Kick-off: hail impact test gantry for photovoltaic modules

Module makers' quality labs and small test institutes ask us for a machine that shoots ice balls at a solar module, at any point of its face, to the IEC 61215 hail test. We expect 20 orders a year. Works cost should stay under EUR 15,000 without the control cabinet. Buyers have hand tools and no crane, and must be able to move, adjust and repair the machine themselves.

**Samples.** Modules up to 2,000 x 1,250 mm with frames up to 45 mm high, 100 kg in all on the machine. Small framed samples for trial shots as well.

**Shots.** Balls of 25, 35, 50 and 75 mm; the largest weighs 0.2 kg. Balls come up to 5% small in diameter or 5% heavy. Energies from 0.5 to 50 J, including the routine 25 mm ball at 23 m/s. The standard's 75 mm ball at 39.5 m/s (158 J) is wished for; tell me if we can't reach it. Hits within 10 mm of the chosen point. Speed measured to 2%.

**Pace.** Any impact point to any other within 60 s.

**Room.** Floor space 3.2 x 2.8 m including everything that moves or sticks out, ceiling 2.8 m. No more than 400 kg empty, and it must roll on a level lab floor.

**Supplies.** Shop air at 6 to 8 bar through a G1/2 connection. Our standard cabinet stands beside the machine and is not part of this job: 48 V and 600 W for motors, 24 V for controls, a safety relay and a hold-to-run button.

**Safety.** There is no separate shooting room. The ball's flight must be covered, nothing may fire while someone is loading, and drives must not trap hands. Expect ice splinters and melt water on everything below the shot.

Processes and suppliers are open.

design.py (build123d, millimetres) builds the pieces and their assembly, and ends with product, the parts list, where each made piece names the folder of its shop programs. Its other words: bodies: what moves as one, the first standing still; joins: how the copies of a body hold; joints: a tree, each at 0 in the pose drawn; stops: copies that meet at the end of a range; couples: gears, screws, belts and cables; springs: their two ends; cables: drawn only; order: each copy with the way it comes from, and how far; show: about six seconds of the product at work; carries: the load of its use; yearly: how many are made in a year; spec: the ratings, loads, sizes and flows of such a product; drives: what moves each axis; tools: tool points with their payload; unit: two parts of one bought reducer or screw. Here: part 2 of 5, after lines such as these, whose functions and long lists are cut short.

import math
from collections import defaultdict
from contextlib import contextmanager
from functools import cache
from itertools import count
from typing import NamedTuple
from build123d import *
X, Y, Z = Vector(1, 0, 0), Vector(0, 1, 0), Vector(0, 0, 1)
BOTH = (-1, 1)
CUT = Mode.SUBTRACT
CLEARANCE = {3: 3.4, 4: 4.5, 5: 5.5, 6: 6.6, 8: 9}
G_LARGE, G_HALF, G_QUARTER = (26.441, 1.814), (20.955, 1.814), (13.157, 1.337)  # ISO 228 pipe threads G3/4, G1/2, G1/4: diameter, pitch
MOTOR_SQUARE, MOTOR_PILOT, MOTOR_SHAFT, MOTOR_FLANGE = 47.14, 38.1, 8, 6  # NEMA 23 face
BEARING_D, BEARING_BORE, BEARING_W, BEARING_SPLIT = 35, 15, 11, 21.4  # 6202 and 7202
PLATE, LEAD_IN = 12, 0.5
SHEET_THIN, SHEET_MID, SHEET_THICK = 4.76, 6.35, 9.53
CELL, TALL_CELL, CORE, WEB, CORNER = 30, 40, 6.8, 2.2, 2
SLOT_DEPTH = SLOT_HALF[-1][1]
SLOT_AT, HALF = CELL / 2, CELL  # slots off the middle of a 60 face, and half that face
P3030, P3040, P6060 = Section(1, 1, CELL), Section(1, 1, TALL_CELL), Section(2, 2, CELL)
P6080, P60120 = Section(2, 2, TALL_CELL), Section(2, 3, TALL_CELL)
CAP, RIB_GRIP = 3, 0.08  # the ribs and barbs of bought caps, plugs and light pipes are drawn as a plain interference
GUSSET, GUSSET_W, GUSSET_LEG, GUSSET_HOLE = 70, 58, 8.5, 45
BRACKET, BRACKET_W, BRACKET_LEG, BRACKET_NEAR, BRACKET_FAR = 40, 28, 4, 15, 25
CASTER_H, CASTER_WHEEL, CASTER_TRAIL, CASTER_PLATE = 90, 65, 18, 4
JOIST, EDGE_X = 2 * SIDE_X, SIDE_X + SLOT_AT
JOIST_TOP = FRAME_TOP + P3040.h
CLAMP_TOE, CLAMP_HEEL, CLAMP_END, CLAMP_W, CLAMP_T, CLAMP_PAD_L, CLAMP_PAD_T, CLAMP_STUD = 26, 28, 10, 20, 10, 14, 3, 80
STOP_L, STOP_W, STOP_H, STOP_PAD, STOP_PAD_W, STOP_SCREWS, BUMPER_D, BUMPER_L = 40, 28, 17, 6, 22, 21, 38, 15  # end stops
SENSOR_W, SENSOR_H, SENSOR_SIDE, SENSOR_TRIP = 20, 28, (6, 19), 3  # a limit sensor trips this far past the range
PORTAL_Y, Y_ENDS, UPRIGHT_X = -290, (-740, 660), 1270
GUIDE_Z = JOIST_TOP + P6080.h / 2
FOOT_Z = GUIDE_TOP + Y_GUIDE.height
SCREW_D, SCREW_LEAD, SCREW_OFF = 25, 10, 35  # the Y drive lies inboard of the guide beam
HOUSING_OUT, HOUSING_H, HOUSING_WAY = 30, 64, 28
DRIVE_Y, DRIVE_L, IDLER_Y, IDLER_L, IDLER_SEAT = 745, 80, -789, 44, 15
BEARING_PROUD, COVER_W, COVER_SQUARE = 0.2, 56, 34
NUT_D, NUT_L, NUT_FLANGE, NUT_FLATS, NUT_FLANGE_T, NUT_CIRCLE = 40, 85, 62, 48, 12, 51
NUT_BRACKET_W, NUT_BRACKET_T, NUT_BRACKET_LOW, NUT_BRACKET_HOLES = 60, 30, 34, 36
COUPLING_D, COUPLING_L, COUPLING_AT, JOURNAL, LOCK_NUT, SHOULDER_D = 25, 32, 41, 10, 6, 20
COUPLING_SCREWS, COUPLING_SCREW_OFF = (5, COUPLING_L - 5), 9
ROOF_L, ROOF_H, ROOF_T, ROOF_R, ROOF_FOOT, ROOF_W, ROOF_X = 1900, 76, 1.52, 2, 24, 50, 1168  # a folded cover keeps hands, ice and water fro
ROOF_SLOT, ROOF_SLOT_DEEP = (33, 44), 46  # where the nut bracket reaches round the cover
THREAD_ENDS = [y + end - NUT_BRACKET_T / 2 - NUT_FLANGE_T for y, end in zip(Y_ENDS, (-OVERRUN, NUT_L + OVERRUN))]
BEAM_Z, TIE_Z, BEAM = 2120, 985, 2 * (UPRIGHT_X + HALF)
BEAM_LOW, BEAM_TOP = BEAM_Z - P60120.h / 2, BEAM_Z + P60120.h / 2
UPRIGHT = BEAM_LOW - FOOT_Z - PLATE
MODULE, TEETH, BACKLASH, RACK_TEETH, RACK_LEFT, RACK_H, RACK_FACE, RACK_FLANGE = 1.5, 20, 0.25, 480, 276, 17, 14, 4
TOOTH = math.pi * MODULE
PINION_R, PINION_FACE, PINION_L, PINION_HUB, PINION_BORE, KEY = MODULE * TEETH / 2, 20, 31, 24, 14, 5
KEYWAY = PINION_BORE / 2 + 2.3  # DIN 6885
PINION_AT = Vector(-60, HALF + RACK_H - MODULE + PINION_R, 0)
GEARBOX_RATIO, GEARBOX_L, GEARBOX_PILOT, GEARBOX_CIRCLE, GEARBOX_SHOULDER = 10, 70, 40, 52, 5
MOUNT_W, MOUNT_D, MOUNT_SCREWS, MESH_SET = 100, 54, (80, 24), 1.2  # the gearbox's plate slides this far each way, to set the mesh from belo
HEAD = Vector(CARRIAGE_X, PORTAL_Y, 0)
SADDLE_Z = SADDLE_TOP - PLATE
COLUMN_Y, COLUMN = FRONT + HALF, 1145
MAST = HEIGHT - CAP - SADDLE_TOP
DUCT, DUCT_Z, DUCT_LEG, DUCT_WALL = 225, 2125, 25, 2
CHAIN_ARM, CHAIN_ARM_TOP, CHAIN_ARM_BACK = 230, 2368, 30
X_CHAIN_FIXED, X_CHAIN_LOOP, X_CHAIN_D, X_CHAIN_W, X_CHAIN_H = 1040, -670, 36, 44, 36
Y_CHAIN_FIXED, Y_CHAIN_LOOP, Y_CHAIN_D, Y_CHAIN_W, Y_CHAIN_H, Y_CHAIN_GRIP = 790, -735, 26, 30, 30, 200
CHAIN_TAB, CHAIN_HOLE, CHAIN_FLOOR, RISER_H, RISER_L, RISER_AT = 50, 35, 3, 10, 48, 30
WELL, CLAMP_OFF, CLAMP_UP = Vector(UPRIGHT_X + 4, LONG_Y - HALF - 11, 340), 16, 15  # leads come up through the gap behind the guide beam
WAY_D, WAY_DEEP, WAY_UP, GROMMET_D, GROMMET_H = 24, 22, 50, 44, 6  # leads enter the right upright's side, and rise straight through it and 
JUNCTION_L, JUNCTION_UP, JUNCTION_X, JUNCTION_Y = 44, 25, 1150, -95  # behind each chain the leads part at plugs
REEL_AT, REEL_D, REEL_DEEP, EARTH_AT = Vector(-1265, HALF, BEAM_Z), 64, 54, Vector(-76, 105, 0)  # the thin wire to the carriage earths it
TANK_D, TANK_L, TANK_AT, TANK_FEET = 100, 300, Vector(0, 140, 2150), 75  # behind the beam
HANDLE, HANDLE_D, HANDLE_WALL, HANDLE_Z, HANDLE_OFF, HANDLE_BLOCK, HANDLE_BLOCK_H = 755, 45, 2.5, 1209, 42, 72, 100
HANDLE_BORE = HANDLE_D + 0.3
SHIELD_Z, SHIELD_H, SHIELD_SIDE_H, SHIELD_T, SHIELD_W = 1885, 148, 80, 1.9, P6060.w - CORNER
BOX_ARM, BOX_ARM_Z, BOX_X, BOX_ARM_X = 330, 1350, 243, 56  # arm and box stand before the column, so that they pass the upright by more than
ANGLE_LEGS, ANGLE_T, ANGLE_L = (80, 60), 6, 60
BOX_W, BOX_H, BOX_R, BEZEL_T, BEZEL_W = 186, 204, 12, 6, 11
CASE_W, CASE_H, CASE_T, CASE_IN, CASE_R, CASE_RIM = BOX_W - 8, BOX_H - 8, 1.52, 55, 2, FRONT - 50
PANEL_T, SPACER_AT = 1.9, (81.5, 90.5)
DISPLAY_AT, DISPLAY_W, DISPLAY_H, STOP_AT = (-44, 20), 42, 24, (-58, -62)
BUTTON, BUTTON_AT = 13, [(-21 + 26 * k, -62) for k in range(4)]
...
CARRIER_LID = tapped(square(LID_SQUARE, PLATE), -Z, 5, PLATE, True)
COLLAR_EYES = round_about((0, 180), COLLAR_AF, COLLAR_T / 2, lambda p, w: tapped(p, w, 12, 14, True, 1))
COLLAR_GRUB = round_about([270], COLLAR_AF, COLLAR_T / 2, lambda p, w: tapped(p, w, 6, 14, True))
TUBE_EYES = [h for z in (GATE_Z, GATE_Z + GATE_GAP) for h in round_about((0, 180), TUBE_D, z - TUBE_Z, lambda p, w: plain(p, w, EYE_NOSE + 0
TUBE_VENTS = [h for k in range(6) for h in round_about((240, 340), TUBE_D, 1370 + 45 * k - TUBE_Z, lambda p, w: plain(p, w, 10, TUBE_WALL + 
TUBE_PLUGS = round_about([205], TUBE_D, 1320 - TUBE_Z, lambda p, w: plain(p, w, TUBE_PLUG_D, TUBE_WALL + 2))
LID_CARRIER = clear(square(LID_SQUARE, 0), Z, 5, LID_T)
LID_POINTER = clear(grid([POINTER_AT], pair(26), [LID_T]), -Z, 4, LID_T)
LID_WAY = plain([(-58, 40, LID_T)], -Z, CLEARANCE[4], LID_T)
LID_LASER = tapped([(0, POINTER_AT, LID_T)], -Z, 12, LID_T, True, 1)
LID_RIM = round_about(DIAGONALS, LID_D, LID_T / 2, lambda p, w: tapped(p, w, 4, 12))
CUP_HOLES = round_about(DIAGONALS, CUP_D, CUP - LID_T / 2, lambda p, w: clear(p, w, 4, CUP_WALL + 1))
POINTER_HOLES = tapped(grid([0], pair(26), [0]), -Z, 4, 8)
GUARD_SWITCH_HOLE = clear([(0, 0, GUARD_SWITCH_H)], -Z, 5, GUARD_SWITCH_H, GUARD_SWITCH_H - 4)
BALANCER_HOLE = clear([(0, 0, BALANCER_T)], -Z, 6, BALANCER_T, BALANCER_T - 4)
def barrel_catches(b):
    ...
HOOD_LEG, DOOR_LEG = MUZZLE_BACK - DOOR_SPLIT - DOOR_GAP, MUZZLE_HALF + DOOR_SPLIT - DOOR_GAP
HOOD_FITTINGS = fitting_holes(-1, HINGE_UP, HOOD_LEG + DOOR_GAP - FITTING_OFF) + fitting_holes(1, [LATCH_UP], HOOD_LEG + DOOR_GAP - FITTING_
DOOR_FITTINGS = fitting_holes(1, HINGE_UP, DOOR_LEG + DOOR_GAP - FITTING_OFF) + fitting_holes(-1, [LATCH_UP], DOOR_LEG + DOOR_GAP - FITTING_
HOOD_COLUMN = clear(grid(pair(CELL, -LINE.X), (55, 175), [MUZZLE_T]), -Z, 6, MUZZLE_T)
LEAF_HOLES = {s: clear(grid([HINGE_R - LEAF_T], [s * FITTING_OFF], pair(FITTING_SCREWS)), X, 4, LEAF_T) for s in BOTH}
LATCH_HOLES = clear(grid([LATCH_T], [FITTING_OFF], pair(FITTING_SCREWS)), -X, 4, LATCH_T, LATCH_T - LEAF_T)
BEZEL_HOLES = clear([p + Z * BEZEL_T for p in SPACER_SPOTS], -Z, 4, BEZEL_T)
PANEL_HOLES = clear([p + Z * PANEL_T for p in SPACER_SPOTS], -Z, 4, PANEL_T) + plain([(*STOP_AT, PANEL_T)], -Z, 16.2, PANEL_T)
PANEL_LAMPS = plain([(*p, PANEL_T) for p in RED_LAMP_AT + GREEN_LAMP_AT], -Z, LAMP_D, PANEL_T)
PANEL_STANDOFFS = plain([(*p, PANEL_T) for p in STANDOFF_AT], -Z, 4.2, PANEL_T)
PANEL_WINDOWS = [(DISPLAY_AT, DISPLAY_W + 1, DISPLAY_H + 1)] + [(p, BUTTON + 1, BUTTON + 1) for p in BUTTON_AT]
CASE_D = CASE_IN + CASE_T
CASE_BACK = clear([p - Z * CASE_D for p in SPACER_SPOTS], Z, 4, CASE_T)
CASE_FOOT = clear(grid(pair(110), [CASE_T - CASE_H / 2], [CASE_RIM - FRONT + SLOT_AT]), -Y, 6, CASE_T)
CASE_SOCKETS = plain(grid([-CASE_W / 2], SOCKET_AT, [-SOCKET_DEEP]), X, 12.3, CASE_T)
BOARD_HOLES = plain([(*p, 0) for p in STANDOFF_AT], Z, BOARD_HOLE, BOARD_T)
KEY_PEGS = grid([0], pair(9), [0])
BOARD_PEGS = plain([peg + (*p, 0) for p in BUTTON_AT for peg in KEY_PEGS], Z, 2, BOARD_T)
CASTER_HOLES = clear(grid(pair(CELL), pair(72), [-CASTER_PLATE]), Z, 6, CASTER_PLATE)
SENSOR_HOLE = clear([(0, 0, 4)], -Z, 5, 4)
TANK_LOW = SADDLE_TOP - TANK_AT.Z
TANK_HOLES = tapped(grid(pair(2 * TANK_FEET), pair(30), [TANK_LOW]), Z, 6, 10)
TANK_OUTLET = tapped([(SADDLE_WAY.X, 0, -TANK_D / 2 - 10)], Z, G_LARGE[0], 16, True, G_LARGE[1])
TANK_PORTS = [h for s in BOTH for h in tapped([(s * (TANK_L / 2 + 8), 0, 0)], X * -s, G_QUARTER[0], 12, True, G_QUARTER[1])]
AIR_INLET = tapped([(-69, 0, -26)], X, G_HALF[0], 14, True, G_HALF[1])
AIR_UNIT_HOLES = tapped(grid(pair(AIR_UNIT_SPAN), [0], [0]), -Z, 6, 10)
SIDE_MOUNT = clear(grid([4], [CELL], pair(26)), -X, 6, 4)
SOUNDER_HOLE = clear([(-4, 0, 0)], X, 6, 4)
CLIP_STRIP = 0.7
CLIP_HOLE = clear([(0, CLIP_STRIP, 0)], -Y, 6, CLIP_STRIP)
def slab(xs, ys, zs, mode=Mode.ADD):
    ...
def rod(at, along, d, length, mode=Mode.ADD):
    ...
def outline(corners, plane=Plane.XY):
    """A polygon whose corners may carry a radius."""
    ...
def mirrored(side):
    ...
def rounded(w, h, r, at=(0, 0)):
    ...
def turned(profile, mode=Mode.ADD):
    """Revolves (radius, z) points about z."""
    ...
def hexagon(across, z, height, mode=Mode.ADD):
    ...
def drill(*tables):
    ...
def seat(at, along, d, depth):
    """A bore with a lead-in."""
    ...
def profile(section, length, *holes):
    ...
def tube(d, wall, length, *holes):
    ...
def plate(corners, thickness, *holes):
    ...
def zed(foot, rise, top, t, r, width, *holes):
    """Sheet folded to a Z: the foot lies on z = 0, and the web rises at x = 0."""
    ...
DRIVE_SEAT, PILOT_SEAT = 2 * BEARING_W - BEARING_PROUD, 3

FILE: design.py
def make_drive_housing():
    with BuildPart() as housing:
        slab((-HOUSING_OUT, SCREW_OFF), (0, DRIVE_L), pair(HOUSING_H))
        rod((0, 0, 0), Y, HOUSING_WAY, DRIVE_L, CUT)
        seat((0, 0, 0), Y, BEARING_D, DRIVE_SEAT)
        seat((0, DRIVE_L, 0), -Y, MOTOR_PILOT, PILOT_SEAT)
        drill(DRIVE_BOLTS, DRIVE_WINDOWS, DRIVE_COVER, DRIVE_MOTOR)
    return housing.part


def make_idler_housing():
    with BuildPart() as housing:
        slab((-HOUSING_OUT, SCREW_OFF), (-IDLER_L, 0), pair(HOUSING_H))
        rod((0, 0, 0), -Y, HOUSING_WAY, IDLER_L, CUT)
        seat((0, 0, 0), -Y, BEARING_D, IDLER_SEAT)
        drill(IDLER_BOLTS)
    return housing.part


COVER_OUTLINE, COVER_WAY = rounded(COVER_W, COVER_W, 6), plain([(0, 0, SHEET_THIN)], -Z, HOUSING_WAY, SHEET_THIN)


def make_bearing_cover():
    return plate(COVER_OUTLINE, SHEET_THIN, COVER_HOLES, COVER_WAY)


def nut_bracket(side):
    with BuildPart() as bracket:
        slab(pair(NUT_BRACKET_W), pair(NUT_BRACKET_T), (-NUT_BRACKET_LOW, FOOT_Z - GUIDE_Z))
        slab((-side * NUT_BRACKET_W / 2, side * (ROOF_SLOT_DEEP - NUT_BRACKET_W / 2)), pair(NUT_BRACKET_T), ROOF_SLOT, CUT)
        seat((0, -NUT_BRACKET_T / 2, 0), Y, NUT_D, NUT_BRACKET_T)
        drill(NUT_BRACKET_FACE, NUT_BRACKET_TOP)
    return bracket.part


def make_left_nut_bracket():
    return nut_bracket(-1)


def make_right_nut_bracket():
    return nut_bracket(1)


ROOF_FOLD = (ROOF_FOOT, ROOF_H, ROOF_W, ROOF_T, ROOF_R, ROOF_L)


def make_screw_cover():
    return zed(*ROOF_FOLD, ROOF_HOLES)


# ---------------------------------------------------------------- made pieces: portal
def make_foot_plate():
    return plate(FOOT_OUTLINE, PLATE, FOOT_BLOCKS, FOOT_UPRIGHT, FOOT_GUSSETS, FOOT_NUT, FOOT_CHAIN)


def make_chain_riser():  # it opens the Y chain's loop to eight diameters of the thickest lead
    return plate(rounded(RISER_L, Y_CHAIN_W, 0), RISER_H, RISER_HOLES)


def make_left_upright():
    return profile(P6060, UPRIGHT, UPRIGHT_HOLES)


def make_right_upright():
    return profile(P6060, UPRIGHT, UPRIGHT_HOLES, UPRIGHT_WAY)


def make_top_beam():
    return profile(P60120, BEAM, BEAM_HOLES, BEAM_WAYS)


def make_tie_beam():
    return profile(P6080, BEAM)


def make_beam_end_plate():
    return plate(END_PLATE_OUTLINE, SHEET_MID, END_PLATE_BEAM, END_PLATE_UPRIGHT)


def make_stop_block():  # at each end of the X and Z travel
    return plate(rounded(STOP_L, STOP_W, 0), STOP_H, STOP_HOLES)


def make_stop_pad():
    with BuildPart() as pad:
        extrude(outline(rounded(STOP_PAD_W, STOP_H, 1)), STOP_PAD, dir=Z)
    return pad.part


# ---------------------------------------------------------------- made pieces: carriage
def make_carriage_face():
    return plate(FACE_OUTLINE, PLATE, FACE_BLOCKS, FACE_MAST, FACE_EDGE)


def make_carriage_saddle():
    with BuildPart() as saddle:
        extrude(outline(SADDLE_OUTLINE), PLATE, dir=Z)
        seat(PINION_AT + Z * PLATE, -Z, GEARBOX_PILOT, PLATE)
        seat(SADDLE_WAY + Z * PLATE, -Z, SADDLE_WAY_D, PLATE)
        drill(SADDLE_COLUMN, SADDLE_GUSSETS, SADDLE_FACE, SADDLE_MAST, SADDLE_VALVE, SADDLE_MOUNT, SADDLE_HOOD, SADDLE_TANK)
    return saddle.part


def gearbox_plate_outline():
    with BuildSketch() as sketch:
        RectangleRounded(MOUNT_W, MOUNT_D, 4)
        with Locations(*MOUNT_SLOTS):
            SlotCenterToCenter(2 * MESH_SET, CLEARANCE[6], 90, mode=CUT)
    return sketch.sketch


def make_gearbox_plate():
    with BuildPart() as mount:
        extrude(gearbox_plate_outline(), SHEET_MID, dir=Z)
        drill(MOUNT_PILOT, MOUNT_GEARBOX)
    return mount.part


def make_steady_plate():
    return plate(STEADY_OUTLINE, PLATE, STEADY_BLOCKS, STEADY_COLUMN)


def make_pinion():  # module 1.5, 20 teeth, 20 degrees
    base = PINION_R * math.cos(math.radians(20))
    root, tip = PINION_R - 1.25 * MODULE, PINION_R + MODULE
    roll = lambda r: math.tan(math.acos(base / r)) - math.acos(base / r)
    half = lambda r: (TOOTH / 2 - BACKLASH) / (2 * PINION_R) + roll(PINION_R) - roll(max(r, base))
    flank = lambda r, s: (r * math.cos(half(r)), s * r * math.sin(half(r)))
    with BuildPart() as pinion:
        with BuildSketch(Plane.XY.offset(PINION_L - PINION_FACE)):
            with BuildSketch(mode=Mode.PRIVATE) as tooth:
                with BuildLine():
                    for s in BOTH:
                        Polyline((0, 0), flank(base, s))
                        ThreePointArc(flank(base, s), flank(PINION_R, s), flank(tip, s))
                    ThreePointArc(flank(tip, -1), (tip, 0), flank(tip, 1))
                make_face()
            Circle(root)
            with PolarLocations(0, TEETH):
                add(tooth.sketch_local)
        extrude(amount=PINION_FACE)
        rod((0, 0, 0), Z, PINION_HUB, PINION_L - PINION_FACE)
        seat((0, 0, 0), Z, PINION_BORE, PINION_L)
        slab((0, KEYWAY), pair(KEY), (0, PINION_L), CUT)
    return pinion.part


def make_pinion_guard():
    with BuildPart() as guard:
        extrude(outline(mirrored([(HOOD_W / 2, HOOD_OPEN, 3), (HOOD_W / 2, 8, 6), (12, HOOD_ROOM / 2 + 4, 10)])), HOOD_H, dir=Z)
        rod((0, 0, 0), Z, HOOD_ROOM, HOOD_H - HOOD_ROOF, CUT)
        slab(pair(HOOD_ROOM), (HOOD_OPEN, 0), (0, HOOD_H - HOOD_ROOF), CUT)
        drill(HOOD_HOLES)
    return guard.part


def make_column():
    return profile(P6060, COLUMN, COLUMN_HOLES)


def make_mast():
    return profile(P3030, MAST, MAST_HOLES)


def make_chain_arm():
    return profile(P3030, CHAIN_ARM)


def make_box_arm():
    return profile(P3040, BOX_ARM)


def make_arm_angle():
    with BuildPart() as angle:
        slab((0, ANGLE_LEGS[0]), (0, ANGLE_T), (0, ANGLE_L))
        slab((0, ANGLE_T), (0, ANGLE_LEGS[1]), (0, ANGLE_L))
        drill(ANGLE_COLUMN, ANGLE_ARM)
    return angle.part


DUCT_SECTION = [(0, -CELL / 2), (DUCT_LEG, -CELL / 2), (DUCT_LEG, DUCT_WALL - CELL / 2), (DUCT_WALL, DUCT_WALL - CELL / 2),
                (DUCT_WALL, CELL / 2 - DUCT_WALL), (DUCT_LEG, CELL / 2 - DUCT_WALL), (DUCT_LEG, CELL / 2), (0, CELL / 2)]


def make_cable_duct():
    with BuildPart() as duct:
        extrude(outline(DUCT_SECTION), DUCT, dir=Z)
        drill(DUCT_HOLES)
    return duct.part


def make_column_shield():  # the leads are tied to its side, where they pass round the column
    with BuildPart() as shield:
        slab((0, SHIELD_W), (-SHIELD_H, 0), (0, SHIELD_T))
        outer, inner = P6060.w + SHIELD_T, P6060.w
        extrude(outline([(0, 0, 0), (outer, 0, CORNER + SHIELD_T), (outer, SHIELD_W + SHIELD_T, 0), (inner, SHIELD_W + SHIELD_T, 0), (inner, SHIELD_T, CORNER), (0, SHIELD_T, 0)], Plane.XZ), SHIELD_SIDE_H, dir=-Y)
        drill(SHIELD_HOLES)
    return shield.part


def make_handle():
    return tube(HANDLE_D, HANDLE_WALL, HANDLE)


def make_handle_block():
    with BuildPart() as block:
        slab((-HANDLE_BLOCK, 0), pair(P6060.w), pair(HANDLE_BLOCK_H))
        seat((-HANDLE_OFF, -HALF, 0), Y, HANDLE_BORE, P6060.w)
        drill(HANDLE_BOLTS, HANDLE_GRUB)
    return block.part


# ---------------------------------------------------------------- made pieces: launcher
def make_valve_body():
    with BuildPart() as body:
        slab(pair(VALVE_W), pair(VALVE_W), (0, VALVE_H))
        seat((0, 0, 0), Z, ENTRY_D, ENTRY)
        seat((0, 0, ENTRY), Z, VALVE_BORE, CHAMBER - ENTRY)
        rod((0, 0, CHAMBER), Z, POCKET_D, BODY_POCKET, CUT)
        drill(VALVE_TOP, VALVE_BOTTOM, VALVE_INLET, VALVE_PILOT, VALVE_PILOT_WAY)  # G3/4 from the tank, G1/4 to the pilot valve
    return body.part


REGISTER_D, SEAL_UP = ENTRY_D - 0.06, REGISTER / 2
OUTLET_UPPER = [(SEAT_D / 2 - LEAD_IN, SEAT_UP), (SEAT_D / 2, SEAT_UP - LEAD_IN), (SEAT_D / 2, REGISTER), (REGISTER_D / 2 - LEAD_IN, REGISTER),
                (REGISTER_D / 2, REGISTER - LEAD_IN), (REGISTER_D / 2, 0), (VALVE_W / 2, 0)]


def stub(d, shoulder):
    """A fine thread below a shoulder, from its tip."""
    return [(d / 2 - 1, shoulder - STUB), (d / 2, shoulder + 1 - STUB), (d / 2, shoulder)]


def groove(outside, root, width, z):
    turned(rounded(outside - root, width, 0, (outside / 2, z)), CUT)


OUTLET_LOWER = [*stub(WIDE_THREAD, -OUTLET_END), (OUTLET_NECK_D / 2 - 2, -OUTLET_END), (OUTLET_NECK_D / 2, 2 - OUTLET_END), (OUTLET_NECK_D / 2, -OUTLET_FLANGE), (VALVE_W / 2, -OUTLET_FLANGE)]
STALK_SIDE = [*stub(NARROW_THREAD, -STALK), (STALK_D / 2, -STALK), (STALK_D / 2, -STALK_CONE), (NECK_D[WIDE_THREAD] / 2, -STALK_HEAD), (NECK_D[WIDE_THREAD] / 2, 0)]


def make_valve_outlet():  # the seat above, an M27 x 1.5 stub for the stalk or a large barrel below
    with BuildPart() as outlet:
        turned([(PASSAGE / 2, SEAT_UP), *OUTLET_UPPER, *reversed(OUTLET_LOWER), (PASSAGE / 2, -OUTLET_END - STUB)])
        groove(ENTRY_D, SEAL_ROOT, SEAL_GROOVE, SEAL_UP)
        groove(WIDE_THREAD, WIDE_THREAD - 2 * RELIEF, RELIEF_W, -OUTLET_END - RELIEF_W / 2)
        drill(OUTLET_HOLES)
    return outlet.part


def make_barrel_stalk():  # M27 x 1.5 above, M20 x 1.5 for a small barrel below
    with BuildPart() as stalk:
        turned([(STALK_PASSAGE / 2, 0), *reversed(STALK_SIDE), (STALK_PASSAGE / 2, -STALK - STUB)])
        groove(NARROW_THREAD, NARROW_THREAD - 2 * RELIEF, RELIEF_W, -STALK - RELIEF_W / 2)
        rod((0, 0, 0), -Z, WIDE_THREAD - BARREL_PITCH, BREECH, CUT)
        rod((0, 0, 0), -Z, WIDE_THREAD, BARREL_NECK, CUT)
    return stalk.part


NOZZLE_SIDE = [(NOZZLE_STEM_D / 2 - LEAD_IN, -NOZZLE_STEM), (NOZZLE_STEM_D / 2, LEAD_IN - NOZZLE_STEM), (NOZZLE_STEM_D / 2, 0), (NOZZLE_D / 2 - LEAD_IN, 0),
               (NOZZLE_D / 2, LEAD_IN), (NOZZLE_D / 2, NOZZLE_T - LEAD_IN), (NOZZLE_D / 2 - LEAD_IN, NOZZLE_T)]


def make_throttle_nozzle():  # the air presses its flange on the floor of the stalk's head; on the shelf
    with BuildPart() as nozzle:
        turned([(NOZZLE_BORE / 2, -NOZZLE_STEM), *NOZZLE_SIDE, (NOZZLE_BORE / 2, NOZZLE_T)])
    return nozzle.part


def make_firing_piston():
    with BuildPart() as piston:
        rod((0, 0, 0), Z, PISTON_D, PISTON_L)
        chamfer(piston.edges().filter_by(GeomType.CIRCLE), LEAD_IN)
        rod((0, 0, 0), Z, PAD_SEAT, PAD_SUNK, CUT)
        rod((0, 0, PISTON_L), -Z, POCKET_D, POCKET, CUT)
        groove(VALVE_BORE, PISTON_SEAL_ROOT, SEAL_GROOVE, PISTON_SEAL_UP)
        drill(PISTON_SCREW, PISTON_BLEED)
    return piston.part


def make_valve_pad():
    return tube(PAD_D, (PAD_D - PAD_SLEEVE - 0.2) / 2, PAD_T)


def make_piston_spring():
    return tube(SPRING_D, SPRING_WIRE, SPRING_FITTED)


def barrel(b):
    neck, outside = NECK_D[b.thread] / 2, b.outside / 2
    with BuildPart() as nozzle:
        turned([(0, 0), (neck - LEAD_IN, 0), (neck, -LEAD_IN), (neck, -BARREL_SHOULDER), (outside - 1, -BARREL_SHOULDER),
                (outside, -BARREL_SHOULDER - 1), (outside, 1 - b.length), (outside - 1, -b.length), (0, -b.length)])
        seat((0, 0, -b.length), Z, b.bore, b.bore_l)
        rod((0, 0, 0), -Z, b.thread, BREECH, CUT)
        drill(barrel_catches(b))
    return nozzle.part


def make_barrel_25():
    return barrel(BARRELS[0])


def make_barrel_35():  # on the shelf
    return barrel(BARRELS[1])


def make_barrel_50():  # on the shelf
    return barrel(BARRELS[2])


def make_barrel_75():  # on the shelf
    return barrel(BARRELS[3])


# ---------------------------------------------------------------- made pieces: guard
def make_guard_spine():
    return plate(SPINE_OUTLINE, PLATE, SPINE_BLOCKS, SPINE_LUG, SPINE_END)


def make_lock_lug():  # the knob draws it against the column, by a nut that slides in the slot
    with BuildPart() as lug:
        slab(pair(LUG_W), (0, LUG_L), pair(LUG_H))
        drill(LUG_END, LUG_KNOB, LUG_WIRE)
    return lug.part


def make_gate_collar():
    with BuildPart() as collar:
        extrude(outline(COLLAR_OUTLINE), COLLAR_T, dir=Z)
        seat((0, 0, COLLAR_T), -Z, TUBE_D + TUBE_PLAY, COLLAR_T)
        drill(COLLAR_COLUMN, COLLAR_EYES, COLLAR_GRUB)
    return collar.part


def make_cup_carrier():
    with BuildPart() as carrier:
        extrude(outline(CARRIER_OUTLINE), PLATE, dir=Z)
        seat((0, 0, PLATE), -Z, TUBE_D + SLIDE_PLAY, PLATE)
        drill(CARRIER_SPINE, CARRIER_LID)
    return carrier.part


def make_guard_tube():
    return tube(TUBE_D, TUBE_WALL, TUBE, TUBE_EYES, TUBE_VENTS, TUBE_PLUGS)


def make_cup_lid():
    with BuildPart() as lid:
        rod((0, 0, 0), Z, LID_D, LID_T)
        seat((0, 0, LID_T), -Z, TUBE_D + SLIDE_PLAY, LID_T)
        drill(LID_CARRIER, LID_POINTER, LID_WAY, LID_LASER, LID_RIM)
    return lid.part


def make_fragment_cup():
    return tube(CUP_D, CUP_WALL, CUP, CUP_HOLES)

def shroud(leg, r, *holes):
    """Clear sheet bent hot to a U: its back lies on z = 0, and y is up."""
    outer, inner = MUZZLE_HALF, MUZZLE_HALF - MUZZLE_T
    with BuildPart() as bent:
        extrude(outline([(-outer, leg, 0), (-outer, 0, r + MUZZLE_T), (outer, 0, r + MUZZLE_T), (outer, leg, 0), (inner, leg, 0), (inner, MUZZLE_T, r), (-inner, MUZZLE_T, r), (-inner, leg, 0)], Plane.XZ),
                MUZZLE_H, dir=Y)
        drill(*holes)
    return bent.part


def make_muzzle_hood():
    return shroud(HOOD_LEG, HOOD_BEND, HOOD_COLUMN, HOOD_FITTINGS)


def make_muzzle_door():
    return shroud(DOOR_LEG, DOOR_BEND, DOOR_FITTINGS)


# ---------------------------------------------------------------- made pieces: timer box, z toward the viewer from the case's rim
BOX_OUTLINE, BEZEL_WINDOW = rounded(BOX_W, BOX_H, BOX_R), rounded(BOX_W - 2 * BEZEL_W, BOX_H - 2 * BEZEL_W, 16)
CASE_BEND = CASE_R + CASE_T


def make_box_case():
    with BuildPart() as case:
        for across, along, plane in ((CASE_W, CASE_H, Plane.XZ), (CASE_H, CASE_W, Plane.YZ)):
            with BuildSketch(plane):
                with Locations((0, -CASE_D)):
                    RectangleRounded(across, 2 * CASE_D, CASE_BEND, align=(Align.CENTER, Align.MIN))
                with Locations((0, -CASE_IN)):
                    RectangleRounded(across - 2 * CASE_T, 2 * CASE_D, CASE_R, align=(Align.CENTER, Align.MIN), mode=CUT)
                Rectangle(across, 2 * CASE_D, align=(Align.CENTER, Align.MIN), mode=CUT)
            extrude(amount=along / 2 - CASE_BEND, both=True)
        drill(CASE_BACK, CASE_FOOT, CASE_SOCKETS)
    return case.part


def make_box_panel():
    with BuildPart() as panel:
        extrude(outline(BOX_OUTLINE), PANEL_T, dir=Z)
        for at, w, h in PANEL_WINDOWS:
            extrude(outline(rounded(w, h, 1, at)), PANEL_T, dir=Z, mode=CUT)
        drill(PANEL_HOLES, PANEL_LAMPS, PANEL_STANDOFFS)
    return panel.part


def make_box_bezel():
    with BuildPart() as bezel:
        extrude(outline(BOX_OUTLINE), BEZEL_T, dir=Z)
        extrude(outline(BEZEL_WINDOW), BEZEL_T, dir=Z, mode=CUT)
        drill(BEZEL_HOLES)
    return bezel.part


def make_timer_board():
    return plate([(*p, 2) for p in BOARD_OUTLINE], BOARD_T, BOARD_HOLES, BOARD_PEGS)


# ---------------------------------------------------------------- bought pieces: fasteners and profile fittings
HEADS = {"ISO4762": {3: (5.5, 3), 4: (7, 4), 5: (8.5, 5), 6: (10, 6), 8: (13, 8)}, "ISO7380": {3: (5.7, 1.65), 4: (7.6, 2.2), 6: (10.5, 3.3), 8: (14, 4.4)}}
KEYS = {"ISO4762": {3: 2.5, 4: 3, 5: 4, 6: 5, 8: 6}, "ISO7380": {3: 2, 4: 2.5, 6: 4, 8: 5}, "ISO10642": {5: 3, 6: 4, 8: 5}, "ISO4026": {6: 3, 8: 4}}


def make_screw(standard, d, length):
    shank = [(0, -length), (0.4 * d, -length), (d / 2, 0.1 * d - length)]
    if standard == "ISO10642":
        top, head = 0, [(d / 2, -0.62 * d), (1.12 * d, 0)]
    elif standard == "ISO4026":
        top, head = 0, [(d / 2, 0)]
    else:
        across, top = HEADS[standard][d]
        crown = [(across / 2, 0.9 * top), (0.45 * across, top)] if standard == "ISO4762" else [(across / 2, 0.15 * top), (0.42 * across, 0.55 * top), (0.3 * across, 0.9 * top), (0.23 * across, top)]
        head = [(d / 2, 0), (across / 2, 0), *crown]
    with BuildPart() as screw:
        turned([*shank, *head, (0, top)])
        hexagon(KEYS[standard][d], top, -0.45 * d, CUT)
    return screw.part


SLOT_NUT_HALF, SLOT_NUT_L = [(3.9, -0.5), (3.9, -2.2), (6.9, -2.2), (6.9, -5), (4.6, -7.8)], 20


def make_slot_nut(d):  # it rolls in through the slot's mouth, and stays where it is put by a sprung ball, which is left off
    with BuildPart() as nut:
        extrude(outline(mirrored(SLOT_NUT_HALF), Plane.YZ), SLOT_NUT_L / 2, both=True)
        rod((0, 0, 0), -Z, d, SLOT_DEPTH, CUT)
    return nut.part


def make_nut(d, across, height):
    with BuildPart() as nut:
        hexagon(across, 0, height)
        rod((0, 0, 0), Z, d, height, CUT)
    return nut.part


def make_washer(outside, bore, thickness):
    return tube(outside, (outside - bore) / 2, thickness)


def make_ring(bore, cord):
    with BuildPart() as ring:
        Torus((bore + cord) / 2, cord / 2)
    return ring.part


def corner_piece(size, width, leg, rib):
    extrude(outline([(0, 0), (size, 0), (size, leg), (leg, size), (0, size)], Plane.XZ), width / 2, both=True)
    slab((leg, size), pair(width - 2 * rib), (leg, size), CUT)


def make_gusset():
    with BuildPart() as gusset:
        corner_piece(GUSSET, GUSSET_W, GUSSET_LEG, 4)
        drill(clear(grid([GUSSET_HOLE], pair(CELL), [GUSSET_LEG]), -Z, 8, GUSSET_LEG), clear(grid([GUSSET_LEG], pair(CELL), [GUSSET_HOLE]), -X, 8, GUSSET_LEG))
    return gusset.part


def make_bracket():
    with BuildPart() as bracket:
        corner_piece(BRACKET, BRACKET_W, BRACKET_LEG, 3)
        for plane in (Plane.XY, Plane((0, 0, 0), x_dir=Z, z_dir=X)):
            with BuildSketch(plane):
                with Locations(((BRACKET_NEAR + BRACKET_FAR) / 2, 0)):
                    SlotCenterToCenter(BRACKET_FAR - BRACKET_NEAR, CLEARANCE[6])
            extrude(amount=BRACKET_LEG, mode=CUT)
    return bracket.part


def make_end_cap(section):
    with BuildPart() as cap:
        extrude(outline(rounded(section.w, section.h, CORNER)), CAP, dir=Z)
        chamfer(cap.edges().group_by(Axis.Z)[-1], 0.8)
        for core, d in zip(cores(section, 0)[::3], (CORE + RIB_GRIP, CORE - 0.9)):  # one pin grips, the other keeps the cap square
            rod(core, -Z, d, 8)
    return cap.part


CASTER_AXLE = Vector(CASTER_TRAIL, 0, CASTER_WHEEL / 2 - CASTER_H)


def make_caster_fork():
    with BuildPart() as fork:
        extrude(outline(rounded(P6060.w - 4, 90, 6)), CASTER_PLATE, dir=-Z)
        rod((0, 0, -CASTER_PLATE), -Z, 46, 17)
        for y in (-15, 18):
            extrude(outline([(-15, -20, 1), (CASTER_TRAIL - 9, CASTER_AXLE.Z - 9, 6), (CASTER_TRAIL + 11, CASTER_AXLE.Z - 9, 6), (16, -20, 1)], Plane.XZ.offset(-y)), 3, dir=-Y)
        rod(CASTER_AXLE - Y * 22, Y, 8, 44)
        for s in BOTH:
            rod(CASTER_AXLE + Y * s * 18, Y * s, 13, 5)
        slab((-46, -12), pair(24), (-23, -19))  # brake pedal
        drill(CASTER_HOLES)
    return fork.part


def make_caster_wheel():
    with BuildPart() as wheel:
        rod((0, 0, -14.8), Z, 18, 29.6)
        with BuildSketch(Plane.XZ):
            with Locations((CASTER_WHEEL / 2, 0)):
                RectangleRounded(14, 27, 5, align=(Align.MAX, Align.CENTER))
            Rectangle(CASTER_WHEEL / 2 - 10, 18, align=(Align.MIN, Align.CENTER))
        revolve(axis=Axis.Z)
        rod((0, 0, -15), Z, 8.1, 30, CUT)
    return wheel.part


def make_plug(shank, depth, head, height):
    with BuildPart() as plug:
        turned([(0, -depth), (shank / 2 - 0.5, -depth), (shank / 2, 0.5 - depth), (shank / 2, 0), (head / 2, 0), (head / 2, height - 1), (head / 2 - 1, height), (0, height)])
    return plug.part


def make_grommet():
    with BuildPart() as grommet:
        bore, grip = WAY_D / 2 - 1.2, (WAY_D + RIB_GRIP) / 2
        turned([(bore, -WEB), (grip, -WEB), (grip, 0), (GROMMET_D / 2, 0), (GROMMET_D / 2, GROMMET_H - 1), (GROMMET_D / 2 - 1, GROMMET_H), (bore + 3, GROMMET_H), (bore, GROMMET_H - 3)])
    return grommet.part


def make_junction():  # the leads' plugs and the hose's coupling lie in its passage, and are left off
    with BuildPart() as junction:
        slab(pair(JUNCTION_L + 32), (-SLOT_AT, SLOT_AT + 8), (0, CHAIN_FLOOR))
        extrude(outline(rounded(CELL, JUNCTION_UP + SLOT_AT, 3, (0, (JUNCTION_UP + SLOT_AT) / 2)), Plane.YZ), JUNCTION_L / 2, both=True)
        rod((-JUNCTION_L / 2, 0, JUNCTION_UP), X, WAY_D, JUNCTION_L, CUT)
        drill(JUNCTION_HOLES)
    return junction.part


REEL_MOUTH = Vector(REEL_D / 2 + 6, 0, REEL_DEEP - 6)


def make_earth_reel():
    with BuildPart() as reel:
        extrude(outline(rounded(REEL_D, 50, 4, (0, -25))), 4, dir=Z)
        rod((0, 0, 0), Z, REEL_D, REEL_DEEP)
        rod(REEL_MOUTH, -X, 8, 10)
        drill(REEL_HOLES)
    return reel.part


BALANCER_MOUTH = Vector(LUG_L + SPINE_BACK + 1 - COLUMN_SLOTS[1], BALANCER_D / 2 + 4, COLUMN_LEFT - LUG_AT)


def make_balancer():  # its wire carries the guard's weight, so that the guard stays when its knob is undone
    with BuildPart() as balancer:
        rod((0, 0, 0), Z, BALANCER_D, BALANCER_T)
        fillet(balancer.edges().group_by(Axis.Z)[-1], 3)
        rod(BALANCER_MOUTH, -Y, 6, 10)
        drill(BALANCER_HOLE)
    return balancer.part


def make_hinge_leaf(side):  # the fixed leaf (1) has the pin, and a heel that stops the other
    knuckle, opened = HINGE_H / 6, lambda reach: tuple(Vector(HINGE_R - LEAF_T, -reach).rotate(Axis.Z, -DOOR_OPEN))[:2]
    with BuildPart() as leaf:
        slab((HINGE_R - LEAF_T, HINGE_R), (0, side * HINGE_LEAF), pair(HINGE_H))
        rod((0, 0, -HINGE_H / 2), Z, 2 * HINGE_R + 0.6, HINGE_H, CUT)
        for low, high in [(-HINGE_H / 2, -knuckle - 0.1), (knuckle + 0.1, HINGE_H / 2)] if side > 0 else [(-knuckle, knuckle)]:
            rod((0, 0, low), Z, 2 * HINGE_R - 0.2, high - low)
            slab((HINGE_R - LEAF_T, HINGE_R), (side * 0.5, side * HINGE_LEAF), (low, high))
            if side > 0:
                extrude(outline([(0, 0), (HINGE_R - LEAF_T, 0), (HINGE_R - LEAF_T, 9), opened(9), opened(3)], Plane.XY.offset(low)), high - low, dir=Z)
        rod((0, 0, -HINGE_H / 2), Z, 4 if side > 0 else 4.1, HINGE_H, Mode.ADD if side > 0 else CUT)
        drill(LEAF_HOLES[side])
    return leaf.part


def make_latch_half(length):  # switch or magnet
    with BuildPart() as half:
        extrude(outline(rounded(length, FITTING_SCREWS + 14, 2, (length / 2, 0)), Plane.YZ), LATCH_T, dir=X)
        drill(LATCH_HOLES)
    return half.part


def make_clamp_stud():
    return make_screw("ISO4026", 6, CLAMP_STUD)


def make_cable_clamp():
    with BuildPart() as clamp:
        slab(pair(12), (-7, CLAMP_OFF), (0, 4))
        slab(pair(12), pair(14, CLAMP_OFF), (0, CLAMP_UP + 7))
        rod((-6, CLAMP_OFF, CLAMP_UP), X, 8.2, 12, CUT)
        drill(SENSOR_HOLE)
    return clamp.part


def make_pull_knob():
    with BuildPart() as knob:
        rod((0, 0, -9), Z, 6, 9)
        rod((0, 0, 0), Z, 13, 16)
        with BuildSketch(Plane.XY.offset(14)):
            SlotOverall(34, 13.5)
        extrude(amount=11)
        fillet(knob.edges().group_by(Axis.Z)[-1], 3)
    return knob.part


LOCK_STUD = 20


def make_lock_knob():
    with BuildPart() as knob:
        rod((0, 0, 0), Z, 8, LOCK_STUD)
        rod((0, 0, LOCK_STUD), Z, 14, 10)
        with BuildSketch(Plane.XY.offset(LOCK_STUD + 8)):
            Circle(16)
            with PolarLocations(18, 6):
                Circle(5.5, mode=CUT)
        extrude(amount=11)
    return knob.part


def make_bumper_ring():  # it ends the Y travel, between the ball nut and a housing
    return tube(BUMPER_D, (BUMPER_D - SHOULDER_D - 0.08) / 2, BUMPER_L)


# ---------------------------------------------------------------- bought pieces: guides and drives
def rail_section(guide, play=0):
    w, h = guide.rail_w / 2 + play, guide.rail_h + play
    side = [(w, 0), (w, 0.3 * h), (w - 2, 0.3 * h + 2), (w - 2, 0.75 * h - 2), (w, 0.75 * h), (w, h)]
    return outline(mirrored(side), Plane.YZ)


def make_rail(guide, length):  # the caps that close its holes are left off
    with BuildPart() as rail:
        extrude(rail_section(guide), length / 2, both=True)
        drill(rail_holes(guide, length))
    return rail.part


def block_holes(guide):
    return tapped(block_spots(guide, [(0, 0)], guide.height), -Z, guide.screw, 1.5 * guide.screw, True)


def make_block(guide):
    with BuildPart() as block:
        slab(pair(guide.block_l - 22), pair(guide.block_w), (5, guide.height))
        slab(pair(guide.block_l), pair(guide.block_w - 1), (5, guide.height - 1))  # return caps and wipers
        extrude(rail_section(guide, 0.03), guide.block_l, both=True, mode=CUT)
        drill(block_holes(guide))
    return block.part


FIXED_AT = DRIVE_Y - BEARING_PROUD
FLOAT_AT = IDLER_Y - 2
CLIP_T, CLIP_GROOVE = 1, 14.3  # DIN 471


def make_ball_screw():  # along z, in the table's y; its ends are turned by its maker
    clip = FLOAT_AT - BEARING_W - CLIP_T
    steps = [(BEARING_BORE, clip - 1), (CLIP_GROOVE, clip), (BEARING_BORE, clip + CLIP_T), (SHOULDER_D, FLOAT_AT), (SCREW_D, THREAD_ENDS[0]), (SHOULDER_D, THREAD_ENDS[1]),
             (BEARING_BORE, FIXED_AT), (JOURNAL, FIXED_AT + 2 * BEARING_W + LOCK_NUT + 2), (0, DRIVE_Y + COUPLING_AT + 14)]
    with BuildPart() as screw:
        for (d, start), (_, end) in zip(steps, steps[1:]):
            rod((0, 0, start), Z, d, end - start)
    return screw.part


def make_ball_nut():
    with BuildPart() as nut:
        with BuildSketch():
            Circle(NUT_FLANGE / 2)
            Rectangle(NUT_FLATS, NUT_FLANGE, mode=Mode.INTERSECT)
        extrude(amount=-NUT_FLANGE_T)
        rod((0, 0, 0), Z, NUT_D - 0.04, NUT_L - NUT_FLANGE_T)
        rod((0, 0, -NUT_L), Z, SCREW_D + 0.06, 2 * NUT_L, CUT)
        drill(NUT_HOLES)
    return nut.part


def make_inner_ring():
    return tube(BEARING_SPLIT, (BEARING_SPLIT - BEARING_BORE) / 2, BEARING_W)


def make_outer_ring():
    return tube(BEARING_D, (BEARING_D - BEARING_SPLIT - 0.06) / 2, BEARING_W)


def make_lock_nut():
    with BuildPart() as nut:
        turned([(BEARING_BORE / 2, 0), (10.5, 0), (12.5, 1.5), (12.5, LOCK_NUT), (BEARING_BORE / 2, LOCK_NUT)])
        with PolarLocations(12.5, 4):
            Box(4, 4, 2 * LOCK_NUT, mode=CUT)
    return nut.part


def make_circlip():
    with BuildPart() as clip:
        rod((0, 0, 0), Z, 19, CLIP_T)
        rod((0, 0, 0), Z, CLIP_GROOVE, CLIP_T, CUT)
        slab((0, 10), pair(2), (0, CLIP_T), CUT)
    return clip.part


def make_coupling():
    with BuildPart() as coupling:
        turned([(JOURNAL / 2, 0), (COUPLING_D / 2, 0), (COUPLING_D / 2, 10), (COUPLING_D / 2 - 1, 11), (COUPLING_D / 2 - 1, COUPLING_L - 11), (COUPLING_D / 2, COUPLING_L - 10),
                (COUPLING_D / 2, COUPLING_L), (MOTOR_SHAFT / 2, COUPLING_L), (MOTOR_SHAFT / 2, COUPLING_L / 2), (JOURNAL / 2, COUPLING_L / 2)])
        for z in COUPLING_SCREWS:  # each hub's slit, and the counterbore of its clamp screw
            slab(pair(1), (0, -COUPLING_D), pair(10, z), CUT)
            rod((-3, -COUPLING_SCREW_OFF, z), -X, 6, COUPLING_D / 2, CUT)
    return coupling.part


Y_MOTOR, X_MOTOR, ENCODER_L, ROTOR_D, MOTOR_PLUG = (60, 120), (57, 92), 18, 36, 12


def make_motor(side, length):
    corner = MOTOR_SQUARE / 2 - 5.5
    with BuildPart() as motor:
        extrude(outline(rounded(side, side, 3)), length, dir=-Z)
        for sx in BOTH:
            for sy in BOTH:
                slab((sx * corner, sx * side), (sy * corner, sy * side), (-length, -MOTOR_FLANGE), CUT)
        rod((0, 0, 0), Z, MOTOR_PILOT - 0.04, 1.6)
        rod((0, 0, -length), -Z, 16, MOTOR_PLUG)  # keyed socket for windings and encoder
        rod((0, 0, ENCODER_L + 10 - length), Z, ROTOR_D + 0.4, length - ENCODER_L - 20, CUT)
        rod((0, 0, ENCODER_L - length), Z, MOTOR_SHAFT + 0.06, length, CUT)
        drill(MOTOR_HOLES)
    return motor.part


def make_rotor(length):
    with BuildPart() as rotor:
        rod((0, 0, ENCODER_L + 1 - length), Z, MOTOR_SHAFT, length - ENCODER_L + 20)
        rod((0, 0, ENCODER_L + 10.05 - length), Z, ROTOR_D, length - ENCODER_L - 20.1)
    return rotor.part


def make_gearbox():
    with BuildPart() as gearbox:
        rod((0, 0, 0), -Z, 60, GEARBOX_L - 20)
        extrude(outline(rounded(60, 60, 4), Plane.XY.offset(-GEARBOX_L)), 20, dir=Z)
        rod((0, 0, 0), Z, GEARBOX_PILOT - 0.04, 3)
        turned([(0, 3), (8.53, 3), (8.53, -20), (23, -20), (23, -38.1), (5.03, -38.1), (5.03, -46), (13, -46), (13, -66.1), (6, -66.1),
                (6, 2 - GEARBOX_L), (MOTOR_PILOT / 2, 2 - GEARBOX_L), (MOTOR_PILOT / 2, -GEARBOX_L), (0, -GEARBOX_L)], CUT)
        drill(GEARBOX_FRONT, GEARBOX_BACK)
    return gearbox.part


KEY_L, KEY_UP, KEY_FLOOR = 25, GEARBOX_SHOULDER + 2.5, PINION_BORE / 2 - 3


def make_gearbox_output():
    with BuildPart() as output:
        rod((0, 0, -38.05), Z, 44, 18)
        rod((0, 0, -21), Z, 17, 21 + GEARBOX_SHOULDER)
        rod((0, 0, 0), Z, PINION_BORE - 0.02, GEARBOX_SHAFT_TOP)
        slab((KEY_FLOOR, PINION_BORE), pair(KEY), (KEY_UP, KEY_UP + KEY_L), CUT)
        drill(GEARBOX_END)
    return output.part


def make_gearbox_input():
    with BuildPart() as sun:
        turned([(0, -38.3), (5, -38.3), (5, -46.05), (12, -46.05), (12, -66.05), (MOTOR_SHAFT / 2, -66.05), (MOTOR_SHAFT / 2, -48), (0, -48)])
    return sun.part


def make_key():
    with BuildPart() as key:
        slab((KEY_FLOOR, KEY_FLOOR + KEY), pair(KEY), (KEY_UP, KEY_UP + KEY_L))
    return key.part


def make_rack():  # teeth toward z; the rack and the strip that carries it to the beam's slot are drawn as one
    slope, pitch_line = math.tan(math.radians(20)), RACK_H - MODULE
    tooth = [(TOOTH / 2 + s * (TOOTH / 4 - rise * slope), pitch_line + rise) for s, rise in ((-1, -1.25 * MODULE), (-1, MODULE), (1, MODULE), (1, -1.25 * MODULE))]
    length, root = RACK_TEETH * TOOTH, tooth[0][1]
    with BuildPart() as rack:
        extrude(outline([(length, root), (length, 0), (0, 0), (0, root), *[(k * TOOTH + u, v) for k in range(RACK_TEETH) for u, v in tooth]], Plane.XZ), RACK_FACE, dir=Y)
        slab((0, length), (RACK_FACE, CELL), (0, RACK_FLANGE))
        drill(RACK_HOLES)
    return rack.part


def make_limit_switch():
    with BuildPart() as switch:
        slab(pair(SENSOR_W), (-SENSOR_SIDE[0], SENSOR_SIDE[0]), (0, 4))
        slab(pair(SENSOR_W), SENSOR_SIDE, (0, SENSOR_H))
        drill(SENSOR_HOLE)
    return switch.part


def make_guard_switch():  # it sees the lock lug at the top of its travel
    return plate(rounded(SENSOR_W, GUARD_SWITCH_L, 2), GUARD_SWITCH_H, GUARD_SWITCH_HOLE)


def make_chain_end(width, height, bore, holes):
    with BuildPart() as end:
        extrude(outline([(-26, height / 2, 0), (-18, 0, 6), (12, 0, 0), (12, height, 2), (-18, height, 6)], Plane.XZ), width / 2, both=True)
        slab((-30, 0), pair(bore), (0, height), CUT)
        slab((0, 12), pair(bore), (CHAIN_FLOOR, height - CHAIN_FLOOR), CUT)
        slab((0, CHAIN_TAB), pair(width), (0, CHAIN_FLOOR))
        drill(holes)
    return end.part


# ---------------------------------------------------------------- bought pieces: air
def make_air_tank():
    with BuildPart() as tank:
        for inset, mode in ((0, Mode.ADD), (2, CUT)):
            with BuildSketch(mode=Mode.PRIVATE) as half:
                RectangleRounded(TANK_L - 2 * inset, TANK_D - 2 * inset, 30 - inset)
                split(bisect_by=Plane.ZX)
            revolve(half.sketch, Axis.X, mode=mode)
            if not inset:
                for x in pair(2 * TANK_FEET):
                    slab(pair(12, x), pair(50), (TANK_LOW, -30))
                for port in TANK_OUTLET + TANK_PORTS:
                    rod(port.at, port.along, port.tap + 9, 16)
                rod((110, 0, TANK_D / 2 - 4), Z, 14, 22)  # push-in fill port
        rod((110, 0, 0), Z, 8.1, TANK_D, CUT)
        drill(TANK_HOLES, TANK_OUTLET, TANK_PORTS)
    return tank.part


FITTING_STUD, FITTING_AF, FITTING_HEX, ELBOW_OUT, ELBOW_ARM = 11, 32, 9, 40, 44


def make_hose_fitting():  # G3/4 to 19 mm hose; the barbs inside the ferrule are left off
    with BuildPart() as fitting:
        rod((0, 0, 0), -Z, G_LARGE[0], FITTING_STUD)
        hexagon(FITTING_AF, 0, FITTING_HEX)
        rod((0, 0, FITTING_HEX), Z, FERRULE_D, FERRULE_L)
        rod((0, 0, -FITTING_STUD), Z, TAIL_BORE, FITTING_STUD + FITTING_HEX + FERRULE_L, CUT)
        rod((0, 0, FITTING_HEX + FERRULE_L), -Z, HOSE_D + 0.1, FERRULE_L - 2, CUT)
    return fitting.part


def make_hose_elbow():  # G3/4 to 19 mm hose, on a swivel
    with BuildPart() as elbow:
        rod((0, 0, 0), -Z, G_LARGE[0], FITTING_STUD)
        hexagon(FITTING_AF, 0, FITTING_HEX)
        rod((0, 0, FITTING_HEX), Z, 27, ELBOW_OUT - FITTING_HEX)
        rod((FERRULE_D / 2, 0, ELBOW_OUT), -X, FERRULE_D, ELBOW_ARM + FERRULE_D / 2)
        rod((0, 0, -FITTING_STUD), Z, PASSAGE, ELBOW_OUT + FITTING_STUD, CUT)
        rod((11, 0, ELBOW_OUT), -X, PASSAGE + 2, ELBOW_ARM, CUT)
        rod((-ELBOW_ARM, 0, ELBOW_OUT), X, HOSE_D + 0.1, FERRULE_L - 2, CUT)
    return elbow.part


PLUNGER_LIP, PLUNGER_COLLAR = 0.8, 1.5


def make_plunger(p):  # its face lies flush with the bore; the spring is left off
    with BuildPart() as plunger:
        rod((0, 0, 0), -Z, p.d, p.length)
        rod((0, 0, 0), -Z, p.pin + 0.06, PLUNGER_LIP, CUT)
        rod((0, 0, -PLUNGER_LIP), -Z, p.pin + 1, PLUNGER_COLLAR + p.stroke, CUT)
        hexagon(KEYS["ISO4026"][p.d], -p.length, 2.5, CUT)
    return plunger.part


def make_plunger_pin(p):
    with BuildPart() as pin:
        rod((0, 0, -PLUNGER_LIP), -Z, p.pin + 0.94, PLUNGER_COLLAR)
        rod((0, 0, -PLUNGER_LIP), Z, p.pin, PLUNGER_LIP + p.stroke - p.pin / 2)
        with Locations((0, 0, p.stroke - p.pin / 2)):
            Sphere(p.pin / 2, arc_size1=0, align=(Align.CENTER, Align.CENTER, Align.MIN))
    return pin.part


def make_tank_fitting(d, length):
    with BuildPart() as fitting:
        rod((0, 0, 0), -Z, G_QUARTER[0], 9)
        hexagon(19, 0, 8)
        rod((0, 0, 8), Z, d, length)
    return fitting.part


def make_pilot_valve():
    with BuildPart() as valve:
        rod((0, 0, 0), -Z, G_QUARTER[0], 8)
        hexagon(17, 0, 6)
        extrude(outline(rounded(24, 26, 2), Plane.XY.offset(6)), 24, dir=Z)
        extrude(outline(rounded(30, 26, 4, (0, 0)), Plane.XY.offset(30)), 14, dir=Z)  # coil
        rod((0, 12, 18), Y, 12, 12)  # silencer
        rod((0, 0, -8), Z, 8, 20, CUT)
    return valve.part


def make_regulator():
    with BuildPart() as regulator:
        slab((0, 4), (-SLOT_AT, CELL + 10), pair(44))
        slab((4, 48), pair(40), pair(40))
        rod((27, 0, -20), -Z, 22, 14)
        rod((27, 0, -34), -Z, 30, 26)
        rod((27, 0, 20), Z, 13, 18)  # inlet
        rod((27, 20, 0), Y, 13, 12)  # outlet
        drill(SIDE_MOUNT, REGULATOR_PORT)
    return regulator.part


REGULATOR_PORT = tapped([(27, -20, 0)], Y, G_QUARTER[0], 10, False, G_QUARTER[1])


def make_gauge():
    with BuildPart() as gauge:
        rod((0, 0, 0), -Z, G_QUARTER[0], 9)
        hexagon(14, 0, 6)
        turned([(0, 6), (16, 6), (18, 9), (18, 22), (16.5, 22), (16.5, 20.5), (0, 20.5)])
    return gauge.part


def make_fill_valve():
    with BuildPart() as valve:
        slab((0, 4), (-SLOT_AT, CELL + 10), pair(44))
        slab((4, 36), pair(30), (-28, 28))
        extrude(outline(rounded(28, 32, 4, (30, 0)), Plane.XY.offset(28)), 32, dir=Z)  # coil
        rod((24, 0, -28), -Z, 16, 34)  # silencer of the dump port
        for z in (-14, 14):
            rod((24, 15, z), Y, 13, 9)
        drill(SIDE_MOUNT)
    return valve.part


def make_air_unit():  # shut-off, filter and regulator with a G1/2 inlet
    with BuildPart() as unit:
        slab(pair(110), pair(44), (-52, 0))
        for x in pair(56):
            rod((x, -22, -26), -Y, 46, 105 if x > 0 else 30)
            rod((x, 22, -26), Y, 36, 45)
        rod((-55, 0, -26), -X, 27, 14)
        rod((55, 0, -26), X, 14, 18)
        drill(AIR_UNIT_HOLES, AIR_INLET)
    return unit.part


def make_pressure_booster():  # it lifts a supply of 6 bar to the 7 that the strongest shots need
    with BuildPart() as booster:
        slab(pair(196), pair(48), (0, BOOSTER_FOOT))
        slab(pair(50), pair(54), (0, 66))
        rod((-70, 0, 36), X, 50, 140)
        for port in BOOSTER_PORTS:
            rod(port, -Z, 13, 14)
        drill(BOOSTER_HOLES)
    return booster.part


# ---------------------------------------------------------------- bought pieces: sensors and controls
EYE_L, EYE_TIP, CROSS_LASER_L, CROSS_LASER_UP = 28, TUBE_D / 2 - TUBE_WALL + 1, 45, 12


def make_gate_eye():
    with BuildPart() as eye:
        rod((0, 0, 4), Z, 12, EYE_L - 4)
        rod((0, 0, 0), Z, EYE_NOSE, 4)
    return eye.part


# Two lasers throw fans of 90 degrees, in planes that meet in the line of fire: their cross marks the point of impact at any height.
def make_pointer():
    with BuildPart() as pointer:
        extrude(outline(rounded(30, 38, 3, (5, 0))), 112, dir=-Z)
        rod((5, 0, -107), (-Z).rotate(Axis.Y, -POINTER_TILT), 16, 15)
        drill(POINTER_HOLES)
    return pointer.part


def make_cross_laser():
    with BuildPart() as laser:
        rod((0, 0, 0), -Z, 12, CROSS_LASER_L)
        rod((0, 0, -CROSS_LASER_L), Z, 7, 2, CUT)
    return laser.part


def make_sounder():
    with BuildPart() as sounder:
        slab((-4, 0), (-20, 12), pair(26))
        extrude(outline(rounded(44, 44, 3, (-22, -34)), Plane.XY.offset(-5)), 62, dir=Z)
        rod((-22, -34, -5), -Z, 30, 26)
        rod((-22, -34, -31), Z, 26, 22, CUT)
        drill(SOUNDER_HOLE)
    return sounder.part


def make_connector(d, flange, length):  # a keyed panel socket and its plug are drawn as one
    with BuildPart() as connector:
        turned([(0, -d * 0.8), (d / 2, -d * 0.8), (d / 2, 0), (flange / 2, 0), (flange / 2, 2.5), (d / 2 + 1, 2.5), (d / 2 + 1, length * 0.6), (d / 2 - 2, length), (0, length)])
    return connector.part


def make_stop_button():
    with BuildPart() as button:
        turned([(0, -30), (6, -30), (6, -12), (8, -12), (8, 0), (10, 0), (10, 4), (6, 4), (6, 9), (12, 9), (12, 14), (8, 17), (0, 18)])
    return button.part


def make_push_button():
    with BuildPart() as button:
        slab(pair(12), pair(12), (0, 4))
        rod((0, 0, 4), Z, 7, 3)
        for peg in KEY_PEGS:
            rod(peg, -Z, 1.6, 1.5)
        extrude(outline(rounded(BUTTON, BUTTON, 1.5), Plane.XY.offset(7)), BOARD_GAP + PANEL_T - 3, dir=Z)
    return button.part


def make_display():
    with BuildPart() as display:
        extrude(outline(rounded(DISPLAY_W, DISPLAY_H, 1)), BOARD_GAP + PANEL_T + 0.5, dir=Z)
    return display.part


def make_light_pipe():
    with BuildPart() as pipe:
        turned([(0, -9), ((LAMP_D + RIB_GRIP) / 2, -9), ((LAMP_D + RIB_GRIP) / 2, 0), (3.2, 0), (3.2, 0.8), (1.8, 2), (0, 2.3)])
    return pipe.part


def make_spacer():
    return tube(7, 1.5, CASE_IN)


def make_ice_ball():
    with BuildPart() as ball:
        Sphere(FITTED.ball / 2)
    return ball.part


SCRAPER_GRIP, SCRAPER_BLADE = (1135, 1367), (690, 935)


def make_scraper_grip():
    with BuildPart() as grip:
        low, high = SCRAPER_GRIP
        turned([(0, high), (13, high), (17, high - 5), (17, low + 14), (13, low), (SCRAPER_D / 2, low), (SCRAPER_D / 2, low + 80), (0, low + 80)])
    return grip.part


def make_scraper_shank():
    with BuildPart() as shank:
        rod((0, 0, SCRAPER_BLADE[1] - 25), Z, SCRAPER_D, SCRAPER_GRIP[0] + 105 - SCRAPER_BLADE[1])
        slab(pair(20), pair(3), (SCRAPER_BLADE[0], SCRAPER_BLADE[1]), CUT)
    return shank.part


def make_scraper_blade():
    low, high = SCRAPER_BLADE
    with BuildPart() as blade:
        extrude(outline([(-28, low), (28, low), (12, low + 120), (7, high), (-7, high), (-12, low + 120)], Plane.XZ), 1.5, both=True)
        chamfer(blade.edges().filter_by(Axis.X).group_by(Axis.Z)[0][0], 2.5)
    return blade.part


def make_tool_clip():
    with BuildPart() as clip:
        with BuildSketch():
            with Locations((0, SCRAPER_OFF)):
                Circle(SCRAPER_D / 2 + CLIP_STRIP)
            Rectangle(11 + 2 * CLIP_STRIP, SCRAPER_OFF, align=(Align.CENTER, Align.MIN))
            with Locations((0, CLIP_STRIP)):
                Rectangle(11, SCRAPER_OFF - CLIP_STRIP, align=(Align.CENTER, Align.MIN), mode=CUT)
            with Locations((0, SCRAPER_OFF)):
                Circle(SCRAPER_D / 2 - 0.02, mode=CUT)
                Rectangle(10, SCRAPER_D, align=(Align.CENTER, Align.MIN), mode=CUT)
        extrude(amount=8, both=True)
        drill(CLIP_HOLE)
    return clip.part


# ---------------------------------------------------------------- where each copy goes, and in what order
places, bodies, joins, order = defaultdict(list), defaultdict(list), [], []
bench, body_now, slot_nuts, waiting, lots = [order], ["frame"], {}, defaultdict(list), count(1)
# The sizes that serve on the drives and the recoiling head are bought precoated; none of them touches polycarbonate.
PRECOATED = {f"Screw M{size}" for size in ("4x12", "4x20", "5x12", "5x16", "6x12", "6x16", "6x25")} | {f"Button screw M{size}" for size in ("4x12", "6x8", "6x10")} | {"Countersunk screw M5x12"}
X_CHAIN_FOOT, X_CHAIN_HEAD = Vector(X_CHAIN_FIXED, PORTAL_Y, BEAM_TOP), HEAD + (-CELL - CHAIN_HOLE, 0, CHAIN_ARM_TOP)
Y_CHAIN_FOOT, Y_CHAIN_HEAD = Vector(EDGE_X, Y_CHAIN_FIXED, JOIST_TOP), Vector(EDGE_X, PORTAL_Y - Y_CHAIN_GRIP, FOOT_Z + PLATE + RISER_H)
DRIVE_Z, FIRE_AT = SADDLE_Z - SHEET_MID, HEAD + LINE + Z * VALVE_Z


def listed(v):
    return [round(c, 3) + 0 for c in v]


def spot(place, point):
    return (place * Location(Vector(point))).position


def heading(place, way):
    return spot(place, way) - place.position
